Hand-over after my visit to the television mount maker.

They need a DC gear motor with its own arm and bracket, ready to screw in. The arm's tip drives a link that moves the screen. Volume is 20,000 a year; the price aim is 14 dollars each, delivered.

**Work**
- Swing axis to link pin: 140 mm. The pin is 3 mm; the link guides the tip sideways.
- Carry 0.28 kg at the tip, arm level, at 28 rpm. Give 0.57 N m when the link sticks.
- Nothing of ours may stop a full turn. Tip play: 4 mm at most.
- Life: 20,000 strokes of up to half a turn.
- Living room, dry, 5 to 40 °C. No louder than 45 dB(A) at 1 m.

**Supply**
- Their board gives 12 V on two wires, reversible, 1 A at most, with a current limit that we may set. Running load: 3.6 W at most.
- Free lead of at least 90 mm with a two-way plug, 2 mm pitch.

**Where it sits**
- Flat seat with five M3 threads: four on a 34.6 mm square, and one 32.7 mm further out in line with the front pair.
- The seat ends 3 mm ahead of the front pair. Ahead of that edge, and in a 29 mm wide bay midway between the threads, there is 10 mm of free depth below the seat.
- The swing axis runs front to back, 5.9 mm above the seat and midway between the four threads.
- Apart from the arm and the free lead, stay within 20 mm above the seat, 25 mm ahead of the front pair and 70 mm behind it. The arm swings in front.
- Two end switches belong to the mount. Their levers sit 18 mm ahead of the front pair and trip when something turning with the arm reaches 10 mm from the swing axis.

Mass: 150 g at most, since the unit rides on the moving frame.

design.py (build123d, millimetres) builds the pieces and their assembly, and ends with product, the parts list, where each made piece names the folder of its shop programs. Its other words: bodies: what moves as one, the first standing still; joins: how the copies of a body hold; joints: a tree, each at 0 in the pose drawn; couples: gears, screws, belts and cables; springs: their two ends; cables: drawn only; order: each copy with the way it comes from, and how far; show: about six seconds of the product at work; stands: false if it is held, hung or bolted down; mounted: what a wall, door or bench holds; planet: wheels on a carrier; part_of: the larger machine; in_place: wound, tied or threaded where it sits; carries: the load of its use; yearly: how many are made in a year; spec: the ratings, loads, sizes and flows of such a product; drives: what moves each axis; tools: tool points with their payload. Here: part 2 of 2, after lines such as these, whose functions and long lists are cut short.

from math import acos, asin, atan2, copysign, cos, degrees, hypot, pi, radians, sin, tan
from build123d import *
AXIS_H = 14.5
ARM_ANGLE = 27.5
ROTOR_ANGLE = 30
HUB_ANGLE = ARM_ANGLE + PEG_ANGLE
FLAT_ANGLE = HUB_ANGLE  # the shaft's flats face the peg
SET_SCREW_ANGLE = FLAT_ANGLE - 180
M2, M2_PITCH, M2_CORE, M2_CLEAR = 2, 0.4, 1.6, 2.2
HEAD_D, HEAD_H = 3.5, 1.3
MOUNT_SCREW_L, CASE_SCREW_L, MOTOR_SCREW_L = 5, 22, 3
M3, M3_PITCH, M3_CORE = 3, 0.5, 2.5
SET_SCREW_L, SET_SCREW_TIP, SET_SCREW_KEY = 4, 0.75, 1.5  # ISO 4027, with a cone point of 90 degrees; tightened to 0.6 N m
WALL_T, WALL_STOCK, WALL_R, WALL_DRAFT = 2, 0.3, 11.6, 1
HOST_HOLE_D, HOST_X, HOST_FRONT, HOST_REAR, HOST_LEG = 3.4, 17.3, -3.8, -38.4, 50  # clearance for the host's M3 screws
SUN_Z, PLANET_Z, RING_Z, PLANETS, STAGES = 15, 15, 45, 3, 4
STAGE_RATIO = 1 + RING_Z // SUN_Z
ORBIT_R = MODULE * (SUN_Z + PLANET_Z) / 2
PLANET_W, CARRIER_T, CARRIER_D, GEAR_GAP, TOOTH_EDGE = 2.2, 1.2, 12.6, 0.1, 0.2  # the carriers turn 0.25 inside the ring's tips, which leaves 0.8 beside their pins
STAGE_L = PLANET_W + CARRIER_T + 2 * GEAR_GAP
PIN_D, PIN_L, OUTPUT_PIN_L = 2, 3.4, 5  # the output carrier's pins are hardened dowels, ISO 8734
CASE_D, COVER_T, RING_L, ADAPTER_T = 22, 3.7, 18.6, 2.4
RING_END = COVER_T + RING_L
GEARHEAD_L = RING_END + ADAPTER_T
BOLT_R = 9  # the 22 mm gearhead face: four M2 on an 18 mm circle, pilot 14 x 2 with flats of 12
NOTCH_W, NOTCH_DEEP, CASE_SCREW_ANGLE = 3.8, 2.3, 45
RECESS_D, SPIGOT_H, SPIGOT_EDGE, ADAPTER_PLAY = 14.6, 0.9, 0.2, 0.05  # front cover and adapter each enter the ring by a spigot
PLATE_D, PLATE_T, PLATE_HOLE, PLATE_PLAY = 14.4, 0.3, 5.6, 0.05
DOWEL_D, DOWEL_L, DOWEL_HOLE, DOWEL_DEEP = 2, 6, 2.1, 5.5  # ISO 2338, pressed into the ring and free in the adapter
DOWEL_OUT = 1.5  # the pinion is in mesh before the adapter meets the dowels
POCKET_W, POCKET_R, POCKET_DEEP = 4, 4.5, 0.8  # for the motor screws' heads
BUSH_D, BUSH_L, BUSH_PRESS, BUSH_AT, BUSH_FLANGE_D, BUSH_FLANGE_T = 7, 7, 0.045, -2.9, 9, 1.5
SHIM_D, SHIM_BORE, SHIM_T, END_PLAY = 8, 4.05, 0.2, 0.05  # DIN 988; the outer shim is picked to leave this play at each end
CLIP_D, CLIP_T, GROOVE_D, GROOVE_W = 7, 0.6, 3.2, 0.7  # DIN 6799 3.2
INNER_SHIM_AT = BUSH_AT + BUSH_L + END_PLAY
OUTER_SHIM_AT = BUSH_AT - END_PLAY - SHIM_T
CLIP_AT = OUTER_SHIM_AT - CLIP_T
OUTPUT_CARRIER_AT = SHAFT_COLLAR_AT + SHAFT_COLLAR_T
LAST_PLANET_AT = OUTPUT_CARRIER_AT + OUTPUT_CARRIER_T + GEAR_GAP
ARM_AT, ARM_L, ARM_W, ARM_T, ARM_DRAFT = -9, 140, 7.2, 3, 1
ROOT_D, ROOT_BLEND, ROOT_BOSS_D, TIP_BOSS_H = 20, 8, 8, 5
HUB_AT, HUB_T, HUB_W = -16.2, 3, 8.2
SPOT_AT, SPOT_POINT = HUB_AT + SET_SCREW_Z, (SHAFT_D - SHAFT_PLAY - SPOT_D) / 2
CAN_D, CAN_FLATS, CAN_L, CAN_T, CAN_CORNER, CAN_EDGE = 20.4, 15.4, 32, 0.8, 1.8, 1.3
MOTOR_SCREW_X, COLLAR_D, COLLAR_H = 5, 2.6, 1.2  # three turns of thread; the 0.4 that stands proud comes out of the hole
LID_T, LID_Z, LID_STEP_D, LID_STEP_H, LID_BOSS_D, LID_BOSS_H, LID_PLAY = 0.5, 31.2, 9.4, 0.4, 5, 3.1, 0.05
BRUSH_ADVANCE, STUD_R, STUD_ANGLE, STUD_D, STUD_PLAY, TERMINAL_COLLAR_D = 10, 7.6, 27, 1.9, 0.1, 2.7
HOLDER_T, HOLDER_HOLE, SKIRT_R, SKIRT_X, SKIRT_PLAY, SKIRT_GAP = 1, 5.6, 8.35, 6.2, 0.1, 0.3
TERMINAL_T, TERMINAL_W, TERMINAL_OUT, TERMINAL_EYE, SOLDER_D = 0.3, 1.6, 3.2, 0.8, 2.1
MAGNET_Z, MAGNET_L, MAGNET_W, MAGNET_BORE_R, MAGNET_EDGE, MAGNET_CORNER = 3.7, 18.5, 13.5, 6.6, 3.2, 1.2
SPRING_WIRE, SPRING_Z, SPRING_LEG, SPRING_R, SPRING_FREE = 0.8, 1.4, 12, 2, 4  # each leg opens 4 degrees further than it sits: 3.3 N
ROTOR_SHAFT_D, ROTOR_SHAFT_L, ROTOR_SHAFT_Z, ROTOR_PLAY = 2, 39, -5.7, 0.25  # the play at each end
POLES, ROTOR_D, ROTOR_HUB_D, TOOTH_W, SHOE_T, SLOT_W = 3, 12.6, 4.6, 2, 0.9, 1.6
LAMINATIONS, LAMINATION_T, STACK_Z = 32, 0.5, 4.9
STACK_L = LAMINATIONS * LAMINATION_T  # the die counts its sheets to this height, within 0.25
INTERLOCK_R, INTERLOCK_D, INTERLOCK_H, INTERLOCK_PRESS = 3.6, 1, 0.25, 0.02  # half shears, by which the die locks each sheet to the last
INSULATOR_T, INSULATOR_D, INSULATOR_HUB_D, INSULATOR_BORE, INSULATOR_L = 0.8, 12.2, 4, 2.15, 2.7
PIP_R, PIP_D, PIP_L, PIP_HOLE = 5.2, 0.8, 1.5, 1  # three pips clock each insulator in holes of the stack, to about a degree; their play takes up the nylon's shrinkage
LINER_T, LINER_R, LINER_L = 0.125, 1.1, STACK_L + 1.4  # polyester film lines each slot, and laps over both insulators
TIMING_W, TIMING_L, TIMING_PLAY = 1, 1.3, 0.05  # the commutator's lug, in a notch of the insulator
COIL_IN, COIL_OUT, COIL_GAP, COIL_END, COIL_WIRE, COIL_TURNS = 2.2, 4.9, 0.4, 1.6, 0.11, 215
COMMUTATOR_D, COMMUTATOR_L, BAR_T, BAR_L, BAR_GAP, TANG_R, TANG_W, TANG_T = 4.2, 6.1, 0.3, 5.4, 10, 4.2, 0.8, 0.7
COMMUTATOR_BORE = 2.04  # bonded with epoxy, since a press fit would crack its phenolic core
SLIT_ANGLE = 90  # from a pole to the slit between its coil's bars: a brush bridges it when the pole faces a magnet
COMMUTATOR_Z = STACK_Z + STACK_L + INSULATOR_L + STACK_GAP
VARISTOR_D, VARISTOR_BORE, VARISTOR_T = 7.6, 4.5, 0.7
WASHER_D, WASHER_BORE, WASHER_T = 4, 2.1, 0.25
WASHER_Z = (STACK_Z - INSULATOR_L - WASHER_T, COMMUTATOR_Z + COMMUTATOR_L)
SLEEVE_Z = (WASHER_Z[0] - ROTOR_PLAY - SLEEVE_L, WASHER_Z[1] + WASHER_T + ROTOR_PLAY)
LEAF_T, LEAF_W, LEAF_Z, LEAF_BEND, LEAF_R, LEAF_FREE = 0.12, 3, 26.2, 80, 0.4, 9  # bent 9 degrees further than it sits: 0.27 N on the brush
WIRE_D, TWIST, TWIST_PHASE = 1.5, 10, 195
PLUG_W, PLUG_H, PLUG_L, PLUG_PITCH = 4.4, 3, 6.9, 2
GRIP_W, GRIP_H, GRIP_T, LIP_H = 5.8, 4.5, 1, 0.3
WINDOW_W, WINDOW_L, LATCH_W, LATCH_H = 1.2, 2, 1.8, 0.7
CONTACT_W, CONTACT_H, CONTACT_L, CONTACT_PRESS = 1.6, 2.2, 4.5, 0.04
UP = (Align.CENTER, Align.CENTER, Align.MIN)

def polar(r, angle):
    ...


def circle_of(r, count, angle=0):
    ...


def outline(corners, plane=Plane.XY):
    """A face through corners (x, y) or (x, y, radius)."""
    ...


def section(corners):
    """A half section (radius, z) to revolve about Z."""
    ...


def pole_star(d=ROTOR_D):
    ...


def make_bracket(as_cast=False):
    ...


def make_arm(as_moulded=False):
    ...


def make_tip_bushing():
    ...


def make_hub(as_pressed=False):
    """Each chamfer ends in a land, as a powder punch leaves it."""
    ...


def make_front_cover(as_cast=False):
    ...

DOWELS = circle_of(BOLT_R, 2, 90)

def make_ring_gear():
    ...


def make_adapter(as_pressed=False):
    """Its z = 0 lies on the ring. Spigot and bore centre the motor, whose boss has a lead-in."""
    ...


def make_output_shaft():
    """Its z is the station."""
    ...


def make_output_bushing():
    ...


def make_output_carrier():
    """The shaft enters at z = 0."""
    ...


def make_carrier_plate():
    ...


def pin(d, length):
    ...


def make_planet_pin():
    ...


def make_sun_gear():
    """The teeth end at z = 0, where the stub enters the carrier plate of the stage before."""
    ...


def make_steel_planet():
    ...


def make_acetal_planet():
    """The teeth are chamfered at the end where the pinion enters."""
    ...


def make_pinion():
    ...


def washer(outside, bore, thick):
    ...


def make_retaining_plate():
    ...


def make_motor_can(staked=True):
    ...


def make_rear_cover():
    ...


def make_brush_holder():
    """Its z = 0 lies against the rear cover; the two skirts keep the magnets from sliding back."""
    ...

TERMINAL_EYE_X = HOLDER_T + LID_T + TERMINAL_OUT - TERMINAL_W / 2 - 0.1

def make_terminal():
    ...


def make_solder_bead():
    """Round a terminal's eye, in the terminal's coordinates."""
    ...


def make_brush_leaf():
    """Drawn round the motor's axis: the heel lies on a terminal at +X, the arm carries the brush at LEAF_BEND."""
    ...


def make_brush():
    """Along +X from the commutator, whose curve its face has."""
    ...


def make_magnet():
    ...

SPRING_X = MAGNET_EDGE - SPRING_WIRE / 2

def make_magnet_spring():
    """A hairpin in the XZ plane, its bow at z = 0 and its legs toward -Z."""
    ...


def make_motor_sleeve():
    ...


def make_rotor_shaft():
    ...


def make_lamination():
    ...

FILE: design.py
def make_core_insulator():
    """Its z = 0 lies on the stack."""
    with BuildPart() as insulator:
        extrude(pole_star(INSULATOR_D), amount=INSULATOR_T)
        with PolarLocations(PIP_R, POLES):
            Cylinder(PIP_D / 2, PIP_L, align=(Align.CENTER, Align.CENTER, Align.MAX))
        chamfer(insulator.edges().group_by(Axis.Z)[0], 0.15)
        # Hub, notched for the commutator's lug; room for the last sheet's interlocks
        Cone(INSULATOR_HUB_D / 2, INSULATOR_HUB_D / 2 - 0.05, INSULATOR_L, align=UP)
        Cylinder(INSULATOR_BORE / 2, INSULATOR_L, align=UP, mode=Mode.SUBTRACT)
        with Locations((0, 0, INSULATOR_L)):
            Box(INSULATOR_HUB_D, TIMING_W + TIMING_PLAY, TIMING_L, align=(Align.MIN, Align.CENTER, Align.MAX), mode=Mode.SUBTRACT)
        with PolarLocations(INTERLOCK_R, POLES):
            Cylinder(INTERLOCK_D / 2 + 0.1, INTERLOCK_H + 0.05, align=UP, mode=Mode.SUBTRACT)
    return insulator.part


def liner_corners():
    """A liner's steel side, in the slot on +X: it lies on the slot's floor, bows round against each tooth, and runs under the shoe to the slot's mouth."""
    floor, shoe = ROTOR_HUB_D / 2, ROTOR_D / 2 - SHOE_T
    (x, y), mouth = polar(shoe, 180 / POLES - degrees(asin(TOOTH_W / 2 / shoe))), polar(shoe, degrees(asin(SLOT_W / 2 / shoe)))
    bow = y + (x - floor) * (y - mouth[1]) / (mouth[0] - x)
    return [(mouth[0], -mouth[1]), (floor, -bow), (floor, bow), mouth]


def make_slot_liner():
    with BuildPart() as liner:
        with BuildSketch():
            with BuildLine():
                FilletPolyline(*liner_corners(), radius=LINER_R + LINER_T)
                offset(amount=LINER_T, side=Side.RIGHT)
            make_face()
        extrude(amount=LINER_L / 2, both=True)
    return liner.part


def make_coil():
    """Round the pole on +X, centred on the stack."""
    long = STACK_L + 2 * INSULATOR_T
    start, *bows, end = liner_corners()
    with BuildSketch() as room:
        add(outline([start, *[(*bow, LINER_R + LINER_T) for bow in bows], end]))
        offset(amount=-LINER_T)
    with BuildPart() as coil:
        # The pole's share of the winding space, its heads rounded
        with BuildSketch():
            Circle(COIL_OUT)
            Circle(COIL_IN, mode=Mode.SUBTRACT)
            with Locations((COIL_GAP / 2 / sin(pi / POLES), 0)):
                Polygon((0, 0), polar(ROTOR_D, -180 / POLES), polar(ROTOR_D, 180 / POLES), align=None, mode=Mode.INTERSECT)
        extrude(amount=long / 2 + COIL_END, both=True)
        with BuildSketch(Plane.YZ):
            RectangleRounded(2 * COIL_OUT, long + 2 * COIL_END, 2 * COIL_END)
        extrude(amount=COIL_OUT + 1, mode=Mode.INTERSECT)
        # Between the heads it lies within the liners
        with BuildSketch():
            Circle(ROTOR_D / 2)
            with PolarLocations(0, POLES, 180 / POLES):
                add(room.sketch, mode=Mode.SUBTRACT)
        extrude(amount=long / 2, both=True, mode=Mode.SUBTRACT)
    return coil.part


def make_commutator_sleeve():
    """The phenolic core, with a collar at its far end that holds the bars, and a lug on +X that times them to the poles."""
    with BuildPart() as sleeve:
        Cylinder(COMMUTATOR_D / 2 - BAR_T, COMMUTATOR_L, align=UP)
        with Locations((0, 0, BAR_L)):
            Cylinder(COMMUTATOR_D / 2, COMMUTATOR_L - BAR_L, align=UP)
        with BuildSketch():
            Circle(COMMUTATOR_D / 2 - BAR_T)
            Circle(INSULATOR_BORE / 2, mode=Mode.SUBTRACT)
            Rectangle(COMMUTATOR_D, TIMING_W, align=(Align.MIN, Align.CENTER), mode=Mode.INTERSECT)
        extrude(amount=-TIMING_L)
        Cylinder(COMMUTATOR_BORE / 2, COMMUTATOR_L, align=UP, mode=Mode.SUBTRACT)
    return sleeve.part


def make_commutator_bar():
    """Centred on +X, its tang at z = 0."""
    half = 180 / POLES - BAR_GAP / 2
    with BuildPart() as bar:
        with BuildSketch(Plane.XZ.rotated((0, 0, -half))):
            with Locations((COMMUTATOR_D / 2, 0)):
                Rectangle(BAR_T, BAR_L, align=(Align.MAX, Align.MIN))
        revolve(axis=Axis.Z, revolution_arc=2 * half)
        with Locations((TANG_R, 0)):
            Box(TANG_R - (COMMUTATOR_D - BAR_T) / 2, TANG_W, TANG_T, align=(Align.MAX, Align.CENTER, Align.MIN))
    return bar.part


def make_varistor():
    return washer(VARISTOR_D, VARISTOR_BORE, VARISTOR_T)


def make_thrust_washer():
    return washer(WASHER_D, WASHER_BORE, WASHER_T)


# ---------------------------------------------------------------- standard parts
def make_screw(length):
    with BuildPart() as screw:
        revolve(section([(0, -length), (M2 / 2 - 0.2, -length), (M2 / 2, 0.2 - length), (M2 / 2, 0), (HEAD_D / 2, 0), (HEAD_D / 2, HEAD_H, 0.8), (0, HEAD_H)]), Axis.Z)
        with BuildSketch(Plane.XY.offset(HEAD_H)):
            Rectangle(2, 0.5)
            Rectangle(0.5, 2)
        extrude(amount=-0.9, mode=Mode.SUBTRACT)
    return screw.part


def make_set_screw():
    r, tip = M3 / 2, SET_SCREW_TIP / 2
    with BuildPart() as screw:
        revolve(section([(0, -SET_SCREW_L), (tip, -SET_SCREW_L), (r, r - tip - SET_SCREW_L), (r, 0), (0, 0)]), Axis.Z)
        with BuildSketch():
            RegularPolygon(SET_SCREW_KEY / 2, 6, major_radius=False)
        extrude(amount=-2, mode=Mode.SUBTRACT)
    return screw.part


def make_dowel():
    return pin(DOWEL_D, DOWEL_L)


def make_output_pin():
    return pin(PIN_D, OUTPUT_PIN_L)


def make_shim():
    return washer(SHIM_D, SHIM_BORE, SHIM_T)


def make_e_clip():
    with BuildPart() as clip:
        with BuildSketch():
            Circle(CLIP_D / 2)
            Circle(GROOVE_D / 2, mode=Mode.SUBTRACT)
            Rectangle(CLIP_D, 2.7, align=(Align.MIN, Align.CENTER), mode=Mode.SUBTRACT)
        extrude(amount=CLIP_T)
    return clip.part


def make_plug():
    """The wires enter at z = 0."""
    lip, back = PLUG_L - GRIP_T, -PLUG_H / 2
    with BuildPart() as plug:
        Box(PLUG_W, PLUG_H, PLUG_L, align=UP)
        # Grip flange at the back, a lip at the front, and the latch, which also keys the plug
        Box(GRIP_W, GRIP_H, GRIP_T, align=UP)
        with Locations((0, LIP_H / 2, lip)):
            Box(PLUG_W, PLUG_H + LIP_H, GRIP_T, align=UP)
        extrude(outline([(back, 2), (back - LATCH_H, 2), (back - LATCH_H, 3), (back, lip)], Plane.YZ), amount=LATCH_W / 2, both=True)
        # For each contact: its room, the pin's way in, and the window for its lance
        with GridLocations(PLUG_PITCH, 0, 2, 1):
            Box(CONTACT_W, CONTACT_H - CONTACT_PRESS, PLUG_L - 0.8, align=UP, mode=Mode.SUBTRACT)
            Box(0.9, 0.9, PLUG_L, align=UP, mode=Mode.SUBTRACT)
            with Locations((0, 0, lip)):
                Box(WINDOW_W, PLUG_H, WINDOW_L, align=(Align.CENTER, Align.MIN, Align.MAX), mode=Mode.SUBTRACT)
    return plug.part


def make_contact():
    with BuildPart() as contact:
        Box(CONTACT_W, CONTACT_H, CONTACT_L, align=UP)
        with Locations((0, 0, CONTACT_L / 2)):
            Box(0.7, 0.7, CONTACT_L, align=UP, mode=Mode.SUBTRACT)
    return contact.part


# ---------------------------------------------------------------- places
def on_axis(station, angle=0):
    """Own Z on the drive axis, toward the motor's tail; the angle runs from +X upward."""
    return Location((0, -station, AXIS_H), (90, 0, angle))


def in_motor(z, angle=0):
    return on_axis(GEARHEAD_L + z, angle)


def carrier_angle(stage):
    """Stage 4 is the output; stage 0 stands for the motor's pinion."""
    return FLAT_ANGLE * STAGE_RATIO ** (STAGES - stage) % 360


def planet_station(stage):
    return LAST_PLANET_AT + (STAGES - stage) * STAGE_L


def orbit(stage, station):
    """The places of a stage's planet pins."""
    return [on_axis(station, carrier_angle(stage) + 360 * k / PLANETS) * Pos(ORBIT_R, 0) for k in range(PLANETS)]


def planet_places(stage):
    return [place * Rot(0, 0, -RING_Z / PLANET_Z * carrier_angle(stage)) for place in orbit(stage, planet_station(stage))]


def on_circle(station, r, count, angle=0):
    return [on_axis(station) * Pos(*spot) for spot in circle_of(r, count, angle)]


def point(place, *at):
    return [round(v, 3) for v in (place * Pos(*at)).position]


FLIP = Rot(180, 0, 0)
CARRIER_PLACES = [on_axis(planet_station(stage) - GEAR_GAP - CARRIER_T, carrier_angle(stage)) for stage in range(1, STAGES)]
SPRING_PLACE = in_motor(SPRING_Z) * Pos(0, (CAN_FLATS - SPRING_WIRE) / 2 - CAN_T) * FLIP
SIDES = (BRUSH_ADVANCE, BRUSH_ADVANCE + 180)
TERMINAL_PLACES = [in_motor(LID_Z - HOLDER_T, side) * Pos(STUD_R + TERMINAL_T / 2, 0) * Rot(0, -90, 0) for side in SIDES]
PLUG_PLACE = Plane((75.4, -19.6, 5.2), x_dir=(0.27, 0.35, 0.9), z_dir=(0.2, 0.9, -0.41)).location
CONTACT_PLACES = [PLUG_PLACE * Pos(way * PLUG_PITCH / 2, 0, PLUG_L - 0.8 - CONTACT_L) for way in (1, -1)]

if __name__ == "__main__":
    steel_planet, acetal_planet, sun, carrier_plate = make_steel_planet(), make_acetal_planet(), make_sun_gear(), make_carrier_plate()
    planet_pin, output_pin = make_planet_pin(), make_output_pin()
    mount_screw, case_screw, motor_screw, dowel, shim = make_screw(MOUNT_SCREW_L), make_screw(CASE_SCREW_L), make_screw(MOTOR_SCREW_L), make_dowel(), make_shim()
    lamination, insulator, coil, sleeve, thrust_washer = make_lamination(), make_core_insulator(), make_coil(), make_motor_sleeve(), make_thrust_washer()
    magnet, bar, terminal, leaf, brush = make_magnet(), make_commutator_bar(), make_terminal(), make_brush_leaf(), make_brush()
    liner, bead, contact = make_slot_liner(), make_solder_bead(), make_contact()
    assembly = Compound(children=[
        Location((0, 0, AXIS_H)) * make_bracket(),  # Bracket-1
        *[place * FLIP * mount_screw for place in on_circle(-WALL_T, BOLT_R, 4)],  # Mounting screw
        on_axis(ARM_AT, ARM_ANGLE) * make_arm(),  # Arm-1
        on_axis(ARM_AT, ARM_ANGLE) * Pos(ARM_L, 0) * make_tip_bushing(),  # Tip bushing-1
        on_axis(HUB_AT, HUB_ANGLE) * make_hub(),  # Hub-1
        on_axis(SPOT_AT, SET_SCREW_ANGLE) * Pos(SPOT_POINT + SET_SCREW_TIP / 2 + SET_SCREW_L, 0) * Rot(0, 90, 0) * make_set_screw(),  # Set screw-1
        on_axis(0) * make_front_cover(),  # Front cover-1
        on_axis(BUSH_AT) * make_output_bushing(),  # Output bushing-1
        on_axis(0, FLAT_ANGLE) * make_output_shaft(),  # Output shaft-1
        *[on_axis(station) * shim for station in (INNER_SHIM_AT, OUTER_SHIM_AT)],  # Shim
        on_axis(CLIP_AT, -90) * make_e_clip(),  # E-clip-1
        on_axis(OUTPUT_CARRIER_AT, FLAT_ANGLE) * make_output_carrier(),  # Output carrier-1
        *[place * output_pin for place in orbit(STAGES, planet_station(STAGES) + PLANET_W - GEAR_GAP - OUTPUT_PIN_L)],  # Output pin
        *[place * carrier_plate for place in CARRIER_PLACES],  # Carrier plate
        *[place * sun for place in CARRIER_PLACES],  # Sun gear
        *[place * planet_pin for stage in (1, 2, 3) for place in orbit(stage, planet_station(stage) - GEAR_GAP - CARRIER_T)],  # Planet pin
        *[place * acetal_planet for place in planet_places(1)],  # Acetal planet
        *[place * steel_planet for stage in (2, 3, 4) for place in planet_places(stage)],  # Steel planet
        on_axis(COVER_T) * make_ring_gear(),  # Ring gear-1
        on_axis(RING_END - SPIGOT_H - PLATE_T) * make_retaining_plate(),  # Retaining plate-1
        on_axis(RING_END) * make_adapter(),  # Adapter-1
        *[on_axis(RING_END + DOWEL_OUT - DOWEL_L) * Pos(*spot) * dowel for spot in DOWELS],  # Dowel
        *[place * FLIP * case_screw for place in on_circle(NOTCH_DEEP, BOLT_R, 4, CASE_SCREW_ANGLE)],  # Case screw
        *[place * FLIP * motor_screw for place in on_circle(RING_END + POCKET_DEEP, MOTOR_SCREW_X, 2)],  # Motor screw
        in_motor(0) * make_motor_can(),  # Motor can-1
        *[in_motor(z) * sleeve for z in SLEEVE_Z],  # Motor sleeve
        *[in_motor(MAGNET_Z, angle) * magnet for angle in (0, 180)],  # Magnet
        SPRING_PLACE * make_magnet_spring(),  # Magnet spring-1
        in_motor(LID_Z) * make_rear_cover(),  # Rear cover-1
        in_motor(LID_Z) * make_brush_holder(),  # Brush holder-1
        *[place * terminal for place in TERMINAL_PLACES],  # Terminal
        *[place * bead for place in TERMINAL_PLACES],  # Solder bead
        *[in_motor(LEAF_Z, side) * leaf for side in SIDES],  # Brush leaf
        *[in_motor(LEAF_Z + LEAF_W / 2, side + LEAF_BEND) * brush for side in SIDES],  # Brush
        in_motor(ROTOR_SHAFT_Z) * make_rotor_shaft(),  # Rotor shaft-1
        in_motor(ROTOR_SHAFT_Z, carrier_angle(0)) * make_pinion(),  # Pinion-1
        *[in_motor(STACK_Z + k * LAMINATION_T, ROTOR_ANGLE) * lamination for k in range(LAMINATIONS)],  # Lamination
        in_motor(STACK_Z, ROTOR_ANGLE) * FLIP * insulator,  # Core insulator-1
        in_motor(STACK_Z + STACK_L, ROTOR_ANGLE) * insulator,  # Core insulator-2
        *[in_motor(STACK_Z + STACK_L / 2, ROTOR_ANGLE + 360 * (k + 0.5) / POLES) * liner for k in range(POLES)],  # Slot liner
        *[in_motor(STACK_Z + STACK_L / 2, ROTOR_ANGLE + 360 * k / POLES) * coil for k in range(POLES)],  # Coil
        in_motor(COMMUTATOR_Z, ROTOR_ANGLE) * make_commutator_sleeve(),  # Commutator sleeve-1
        *[in_motor(COMMUTATOR_Z, ROTOR_ANGLE + SLIT_ANGLE + 360 * (k + 0.5) / POLES) * bar for k in range(POLES)],  # Commutator bar
        in_motor(COMMUTATOR_Z + TANG_T) * make_varistor(),  # Varistor ring-1
        *[in_motor(z) * thrust_washer for z in WASHER_Z],  # Thrust washer
        PLUG_PLACE * make_plug(),  # Plug-1
        *[place * contact for place in CONTACT_PLACES],  # Plug contact
    ])


# ---------------------------------------------------------------- the product
def copies(name, count, first=1):
    return [f"{name}-{k}" for k in range(first, first + count)]


def planets(stage):
    return copies("Acetal planet", PLANETS) if stage == 1 else copies("Steel planet", PLANETS, PLANETS * (stage - 2) + 1)


def pins(stage):
    return copies("Output pin", PLANETS) if stage == STAGES else copies("Planet pin", PLANETS, PLANETS * (stage - 1) + 1)


def carrier(stage):
    return "Output carrier-1" if stage == STAGES else f"Carrier plate-{stage}"


def sun_on(stage):
    return f"Sun gear-{stage}" if stage else "Pinion-1"


def carrier_body(stage):
    return {0: "rotor", STAGES: "arm"}.get(stage, f"carrier {stage}")


def carrier_joint(stage):
    return "swing" if stage == STAGES else carrier_body(stage)


def made(folder, material, finish, **more):
    return {"folder": folder, "material": material, "finish": finish, **more}


def pan_screw(length):
    return {"bought": f"cross recessed pan head screw M2x{length}, JIS B 1111, with locking patch", "material": "steel", "finish": "#cfc39a metal",
            "threads": [{"male": True, "d": M2, "pitch": M2_PITCH, "from": [0, 0, 0], "to": [0, 0, -length]}]}


def put(names, way, travel, **more):
    return {"put": [names] if isinstance(names, str) else names, "from": way, "travel": travel, **more}


def wire_way(phase, terminal_place, start, contact_place):
    """One wire: from its terminal's eye, twisted round the lead's middle line, into its contact."""
    middle = Spline(*LEAD_LINE)
    count = round(middle.length / TWIST * 6)
    spots = [Vector(*point(terminal_place, TERMINAL_EYE_X, 0, TERMINAL_T / 2)), *map(Vector, start)]
    for k in range(count + 1):
        ahead = middle % (k / count)
        side = ahead.cross(Vector(0, 0, 1)).normalized()
        a, b = polar(WIRE_D / 2 + 0.05, phase + 360 * middle.length / TWIST * k / count)
        spots.append(middle @ (k / count) + side * a + ahead.cross(side) * b)
    spots += [Vector(*point(contact_place, 0, 0, z)) for z in (-2, 1)]
    ways = [(b - a).normalized() for a, b in zip([spots[0], *spots], [*spots[1:], spots[-1]])]
    return [["frame", [round(v, 2) for v in p], [round(v, 3) for v in w]] for p, w in zip(spots, ways)]


def coil_end(pole, way):
    """From a coil round the commutator's neck to the tang on that side of the coil's slit."""
    place = in_motor(COMMUTATOR_Z, ROTOR_ANGLE + 360 * pole / POLES)
    first, last, r = way * 15, SLIT_ANGLE + way * 180 / POLES, TANG_R - 0.7 + way * 0.3
    turns = [first + (last - first) * k / 4 for k in range(5)]
    return [["rotor", point(place, *polar(r, turn), z), [round(v, 3) for v in Vector(point(place, *polar(1, turn + 90), 0)) - place.position]]
            for turn, z in zip(turns, (-0.8, -0.2, -0.12, -0.12, 0.1))]


LEAD_LINE = [(15, -62, 7), (32.5, -56.5, 7.4), (45, -50, 8.7), (57, -43, 9.7), (67, -32.5, 11), (74.5, -22.5, 6.5)]
RED_START = [(-2, -61.5, 11.5), (2.5, -62.3, 8.5), (9, -62.5, 7.7)]
BLACK_START = [(3.4, -62, 15), (3.3, -64.5, 10.5), (7.3, -64.5, 6.2)]
REAR, FRONT = [0, -1, 0], [0, 1, 0]
GEAR_STAGES = range(STAGES, 0, -1)
COMMUTATOR = ["Commutator sleeve-1", *copies("Commutator bar", POLES)]
STACK = copies("Lamination", LAMINATIONS)

product = {
    "name": "DC gear motor arm assembly",
    "yearly": 20000,
    "part_of": "television mount",
    "stands": False,
    "mounted": ["Bracket-1"],
    "pieces": {
        "Bracket": made("bracket", "aluminium A380", "aluminium"),
        "Arm": made("arm", "PA6-GF30", "#1c1b1c plastic"),
        "Tip bushing": made("tip_bushing", "brass C360", "brass"),
        "Hub": made("hub", "sintered steel", "#b9b9bc metal"),
        "Front cover": made("front_cover", "zinc", "zinc"),
        "Ring gear": made("ring_gear", "alloy steel 42CrMo4", "zinc steel"),
        "Adapter": made("adapter", "sintered steel", "steel"),
        "Output shaft": made("output_shaft", "stainless steel 420", "steel"),
        "Output carrier": made("output_carrier", "steel C45", "steel"),
        "Carrier plate": made("carrier_plate", "steel C45", "steel"),
        "Planet pin": made("planet_pin", "bearing steel 100Cr6", "steel"),
        "Sun gear": made("sun_gear", "case-hardening steel 16MnCr5", "steel"),
        "Steel planet": made("steel_planet", "case-hardening steel 16MnCr5", "steel"),
        "Acetal planet": made("acetal_planet", "acetal (POM)", "white plastic"),
        "Pinion": made("pinion", "alloy steel 42CrMo4", "steel"),
        "Retaining plate": made("retaining_plate", "stainless spring steel 301", "stainless steel"),
        "Motor can": made("motor_can", "steel DC01", "zinc steel", set=True),
        "Rear cover": made("rear_cover", "steel DC01", "zinc steel"),
        "Brush holder": made("brush_holder", "PA6-GF30 V0", "black plastic"),  # PA66-GF30 V0, which melts at 260 C and bears the soldering
        "Terminal": made("terminal", "brass C260", "brass"),
        "Brush leaf": made("brush_leaf", "phosphor bronze", "bronze", flexible=True),
        "Magnet spring": made("magnet_spring", "stainless spring steel 301", "stainless steel", flexible=True),
        "Rotor shaft": made("rotor_shaft", "stainless steel 420", "steel"),
        "Lamination": made("lamination", "electrical steel M400-50A", "steel"),
        "Core insulator": made("core_insulator", "PA6", "white plastic"),
        "Slot liner": made("slot_liner", "PET", "white plastic", flexible=True),
        "Magnet": {"bought": "ferrite arc magnet for a 180 frame, Y30, 0.38 T, magnetised diametrically", "material": "ferrite", "finish": "dark grey", "grams": 4},
        "Coil": {"bought": f"enamelled copper wire {COIL_WIRE} mm, {COIL_TURNS} turns", "material": "copper", "finish": "copper", "grams": 0.85},
        "Commutator sleeve": {"bought": "three-bar commutator 4.2 x 2", "material": "bakelite", "finish": "black plastic"},
        "Commutator bar": {"bought": "three-bar commutator 4.2 x 2", "material": "copper", "finish": "copper"},
        "Varistor ring": {"bought": "three-pole ring varistor 7.6 x 4.5, 18 V", "material": "ceramic", "finish": "dark grey", "grams": 0.1},
        "Brush": {"bought": "copper-graphite brush 1.5 x 2.4", "material": "copper-graphite", "finish": "black", "grams": 0.03},
        "Output bushing": {"bought": "oil-filled sintered bronze flanged bush 4 x 7 x 7, flange 9 x 1.5", "material": "sintered bronze", "finish": "bronze"},
        "Motor sleeve": {"bought": "oil-filled sintered bronze bush 2 x 4 x 3", "material": "sintered bronze", "finish": "bronze"},
        "Thrust washer": {"bought": "nylon thrust washer 2.1 x 4 x 0.25", "material": "PA6", "finish": "white plastic"},
        "Mounting screw": pan_screw(MOUNT_SCREW_L),
        "Case screw": pan_screw(CASE_SCREW_L),
        "Motor screw": pan_screw(MOTOR_SCREW_L),
        "Set screw": {"bought": f"hexagon socket set screw M3x{SET_SCREW_L}, cone point, ISO 4027, with locking patch", "material": "steel", "finish": "blackened steel",
                      "threads": [{"male": True, "d": M3, "pitch": M3_PITCH, "from": [0, 0, 0], "to": [0, 0, (M3 - SET_SCREW_TIP) / 2 - SET_SCREW_L]}]},
        "Dowel": {"bought": f"ISO2338 {DOWEL_D}x{DOWEL_L}", "finish": "blackened steel"},
        "Output pin": {"bought": f"hardened and ground dowel pin {PIN_D} m6 x {OUTPUT_PIN_L}, ISO 8734 type A, 60 HRC", "material": "bearing steel 100Cr6", "finish": "steel"},
        "E-clip": {"bought": f"DIN6799 {GROOVE_D}"},
        "Shim": {"bought": "shim washer 4 x 8 x 0.2, DIN 988", "material": "steel", "finish": "steel"},
        "Solder bead": {"bought": "lead-free solder SAC305", "material": "solder", "finish": "tin"},
        "Plug": {"bought": "two-way latching plug housing, 2 mm pitch, 3 A", "material": "PA6", "finish": "black plastic", "grams": 0.2},
        "Plug contact": {"bought": "crimp socket contact for 24 AWG, 3 A", "material": "phosphor bronze", "finish": "tin", "grams": 0.06},
    },
    "bodies": {
        "frame": ["Bracket-1"],
        # Shims and clip are free to turn
        "arm": ["Arm-1", "Tip bushing-1", "Hub-1", "Set screw-1", "Output shaft-1", "E-clip-1", *copies("Shim", 2), carrier(STAGES), *pins(STAGES)],
        **{carrier_body(stage): [carrier(stage), sun_on(stage), *pins(stage)] for stage in (3, 2, 1)},
        **{f"planet {stage}{letter}": [name] for stage in GEAR_STAGES for letter, name in zip("abc", planets(stage))},
        "rotor": ["Rotor shaft-1", "Pinion-1", *STACK, *copies("Core insulator", 2), *copies("Slot liner", POLES), *copies("Coil", POLES), *COMMUTATOR, "Varistor ring-1", *copies("Thrust washer", 2)],
    },
    "joins": [
        ["Arm-1", "Tip bushing-1", "overmould"],
        ["Hub-1", "Arm-1", "press"],
        ["Output bushing-1", "Front cover-1", "press"],  # each bush is pressed in on a mandrel, which keeps its bore at size
        ["Output shaft-1", "Output carrier-1", "press"],
        *[[name, carrier(stage), "press"] for stage in GEAR_STAGES for name in pins(stage)],
        *[[sun_on(stage), carrier(stage), "press"] for stage in (3, 2, 1)],
        *[[name, "Ring gear-1", "press"] for name in copies("Dowel", 2)],
        *[[name, "Rotor shaft-1", "press"] for name in ["Pinion-1", *STACK]],
        *[[sheet, before, "press"] for before, sheet in zip(STACK, STACK[1:])],  # the die presses each sheet's pits onto the interlocks of the one before
        ["Commutator sleeve-1", "Rotor shaft-1", "glue"],
        *[[name, end, "tie"] for name in copies("Coil", POLES) for end in copies("Core insulator", 2)],  # the coils bind insulators and liners to the stack
        *[[f"Coil-{k}", f"Slot liner-{k}", "tie"] for k in range(1, POLES + 1)],
        *[["Varistor ring-1", name, "solder"] for name in COMMUTATOR[1:]],
        ["Motor sleeve-1", "Motor can-1", "press"],
        ["Motor sleeve-2", "Rear cover-1", "press"],
        *[[name, "Motor can-1", "magnet"] for name in copies("Magnet", 2)],
        ["Motor can-1", "Rear cover-1", "stake"],
        *[[f"Terminal-{k}", "Brush holder-1", "press"] for k in (1, 2)],
        *[[f"Brush leaf-{k}", f"Terminal-{k}", "weld"] for k in (1, 2)],  # spot welded, so that soldering the lead can't loosen it
        *[[f"Solder bead-{k}", f"Terminal-{k}", "solder"] for k in (1, 2)],
        *[[f"Brush-{k}", f"Brush leaf-{k}", "press"] for k in (1, 2)],
        *[[name, "Plug-1", "press"] for name in copies("Plug contact", 2)],  # each is crimped to its wire and latches in by a lance
    ],

    "joints": [
        # The swing has no stop of its own; the hub's nose and tail work the host's end switches
        {"name": "swing", "type": "hinge", "on": "frame", "moves": "arm", "at": point(on_axis(0), 0, 0, 0), "axis": REAR, "range": [-180, 180]},
        # The rotor runs in its sleeves; the three inner carriers have no bearing and float in the mesh
        *[{"name": carrier_joint(stage), "type": "hinge", "on": "frame", "moves": carrier_body(stage), "at": point(on_axis(planet_station(stage + 1)), 0, 0, 0), "axis": REAR} for stage in (3, 2, 1, 0)],
        *[{"name": f"planet {stage}{letter}", "type": "hinge", "on": carrier_body(stage), "moves": f"planet {stage}{letter}", "at": point(place, 0, 0, PLANET_W / 2), "axis": REAR}
          for stage in GEAR_STAGES for letter, place in zip("abc", planet_places(stage))],
    ],
    "couples": [couple for stage in GEAR_STAGES for couple in (
        *[{"follows": f"planet {stage}{letter}", "drive": carrier_joint(stage), "ratio": -RING_Z / PLANET_Z, "between": [name, "Ring gear-1"], "planet": True} for letter, name in zip("abc", planets(stage))],
        {"follows": carrier_joint(stage - 1), "drive": carrier_joint(stage), "ratio": STAGE_RATIO, "between": [sun_on(stage - 1), planets(stage)[0]], "planet": True})],
    "springs": [{"copy": "Magnet spring-1", **{end: ["frame", point(SPRING_PLACE, way * SPRING_X, 0, -SPRING_LEG)] for end, way in (("from", -1), ("to", 1))}}],
    # The winding has 12.2 ohm and 11.7 mN m/A, and takes 58 mA free. Through 256:1 at 65%, 0.26 A gives 0.39 N m at 28 rpm, and 0.35 A gives 0.57.
    # The limit doesn't stop the rotor's inertia: an arm that is blocked at full speed sees 2 N m for a moment, about as much as in a stall (0.98 A).
    "drives": [{"joint": "swing", "by": ["Motor can-1", "Rotor shaft-1"], "rated": 0.39, "peak": 0.57, "speed": 168, "brake": False}],
    "tools": [{"on": "Tip bushing-1", "at": point(on_axis(ARM_AT, ARM_ANGLE), ARM_L, 0, TIP_BOSS_H / 2), "payload_kg": 0.28}],
    "carries": [{"on": ["Tip bushing-1"], "newtons": 2.8}],
    # Supply: one rail, 12 V and 1 A from the host's H-bridge, limited there to 0.35 A. It reaches the motor by the plug and the twisted pair,
    # red to Terminal-2 and black to Terminal-1, then by leaves, brushes and commutator to the three coils in delta.
    # There is no brake, encoder or sensor: the host cuts the motor at its end switches and slows it by shorting the pair.
    # Without current the drive's friction holds 0.28 N m; for more, the host leaves a holding current on.
    "cables": [
        {"d": WIRE_D, "finish": "#d8262c plastic", "through": wire_way(TWIST_PHASE, TERMINAL_PLACES[1], RED_START, CONTACT_PLACES[1])},
        {"d": WIRE_D, "finish": "black plastic", "through": wire_way(TWIST_PHASE + 180, TERMINAL_PLACES[0], BLACK_START, CONTACT_PLACES[0])},
        *[{"d": COIL_WIRE, "finish": "copper", "through": coil_end(pole, way)} for pole in range(POLES) for way in (1, -1)],
    ],
    "order": [
        {"group": "stack", "steps": [{"put": [STACK[0]]}, *[put(name, REAR, 2) for name in STACK[1:]]]},  # the interlocks join it, and it leaves the die as one block
        {"group": "rotor", "steps": [
            {"put": ["Rotor shaft-1"]},
            put("@stack", REAR, 32), put("Core insulator-1", FRONT, 14), put("Core insulator-2", REAR, 15), put(copies("Slot liner", POLES), REAR, 32), put(COMMUTATOR, REAR, 12),
            *[{"put": [name], "in_place": "wound"} for name in copies("Coil", POLES)],
            put("Varistor ring-1", REAR, 12), put("Thrust washer-1", FRONT, 12), put("Thrust washer-2", REAR, 6)]},
        *[{"group": f"brush arm {k}", "steps": [
            {"put": [f"Terminal-{k}"]},
            put(f"Brush leaf-{k}", [-cos(radians(side)), 0, -sin(radians(side))], 10),
            put(f"Brush-{k}", [-cos(radians(side + LEAF_BEND)), 0, -sin(radians(side + LEAF_BEND))], 5)]} for k, side in enumerate(SIDES, 1)],
        {"group": "rear cover", "steps": [{"put": ["Rear cover-1"]}, put("Motor sleeve-2", FRONT, 6)]},
        {"group": "end cap", "steps": [{"put": ["Brush holder-1"]}, put("@brush arm 1", FRONT, 18), put("@brush arm 2", FRONT, 18)]},
        {"group": "motor", "steps": [
            {"put": ["Motor can-1"]},
            put("Motor sleeve-1", REAR, 36), put(copies("Magnet", 2), REAR, 32), put("Magnet spring-1", REAR, 28), put("@rotor", REAR, 42),
            put("Pinion-1", FRONT, 6),  # while the can is open, with the shaft's tail on an anvil
            put("@end cap", REAR, 14),  # two pins through the holder's middle hole spread the brushes over the commutator
            put("@rear cover", REAR, 8)]},
        {"group": "ring", "steps": [{"put": ["Ring gear-1"]}, put(copies("Dowel", 2), REAR, 8)]},
        {"group": "motor with adapter", "steps": [{"put": ["@motor"]}, put("Adapter-1", FRONT, 10), put(copies("Motor screw", 2), FRONT, 10)]},
        {"group": "output", "steps": [{"put": ["Output carrier-1"]}, put("Output shaft-1", FRONT, 6), put(pins(STAGES), REAR, 6), put("Shim-1", FRONT, 22)]},
        *[{"group": carrier_body(stage), "steps": [{"put": [carrier(stage)]}, put(sun_on(stage), FRONT, 5), put(pins(stage), REAR, 5)]} for stage in (3, 2, 1)],
        {"group": "gear motor", "steps": [
            {"put": ["Front cover-1"]},
            put("Output bushing-1", REAR, 10), put("@output", REAR, 22), put("Shim-2", FRONT, 14), put("E-clip-1", [0, 0, 1], 14), put("@ring", REAR, 10),
            put(planets(STAGES), REAR, 16),  # each stage is greased as it goes in
            *[step for stage in (3, 2, 1) for step in (put(f"@{carrier_body(stage)}", REAR, 16), put(planets(stage), REAR, 16))],
            put("Retaining plate-1", REAR, 4), put("@motor with adapter", REAR, 8), put(copies("Case screw", 4), FRONT, 40)]},
        {"group": "arm", "steps": [{"put": ["Arm-1"]}, put("Tip bushing-1", FRONT, 8)]},  # moulded in, so the two come as one
        {"group": "arm with hub", "steps": [{"put": ["@arm"]}, put("Hub-1", FRONT, 10)]},  # pressed together on a mandrel through both bores
        {"group": "plug", "steps": [{"put": ["Plug-1"]}, put(copies("Plug contact", 2), list(-Plane(PLUG_PLACE).z_dir), 9)]},
        {"put": ["Bracket-1"]},
        put("@gear motor", REAR, 60), put(copies("Mounting screw", 4), FRONT, 18), put("@arm with hub", FRONT, 14),
        put("Set screw-1", [cos(radians(SET_SCREW_ANGLE)), 0, sin(radians(SET_SCREW_ANGLE))], 10),
        {"put": copies("Solder bead", 2), "in_place": "poured"},  # soldered with an iron
        put("@plug", [0, 0, 1], 20),
    ],
    "show": [{"move": {"swing": -28}, "seconds": 0.8}, {"move": {"swing": 62}, "seconds": 1.2}, {"move": {"swing": 153}, "seconds": 1.2}, {"move": {"swing": -28}, "seconds": 2}, {"move": {"swing": 0}, "seconds": 0.8}],
    "spec": {
        "grams": 125,
        "volts": 12,
        "watts": 3.6,
        "loads": [{"joint": "swing", "newton_metres": 0.57}],
        "mates": [["Bracket-1", f"holes {2 * HOST_X}"]],
    },
}
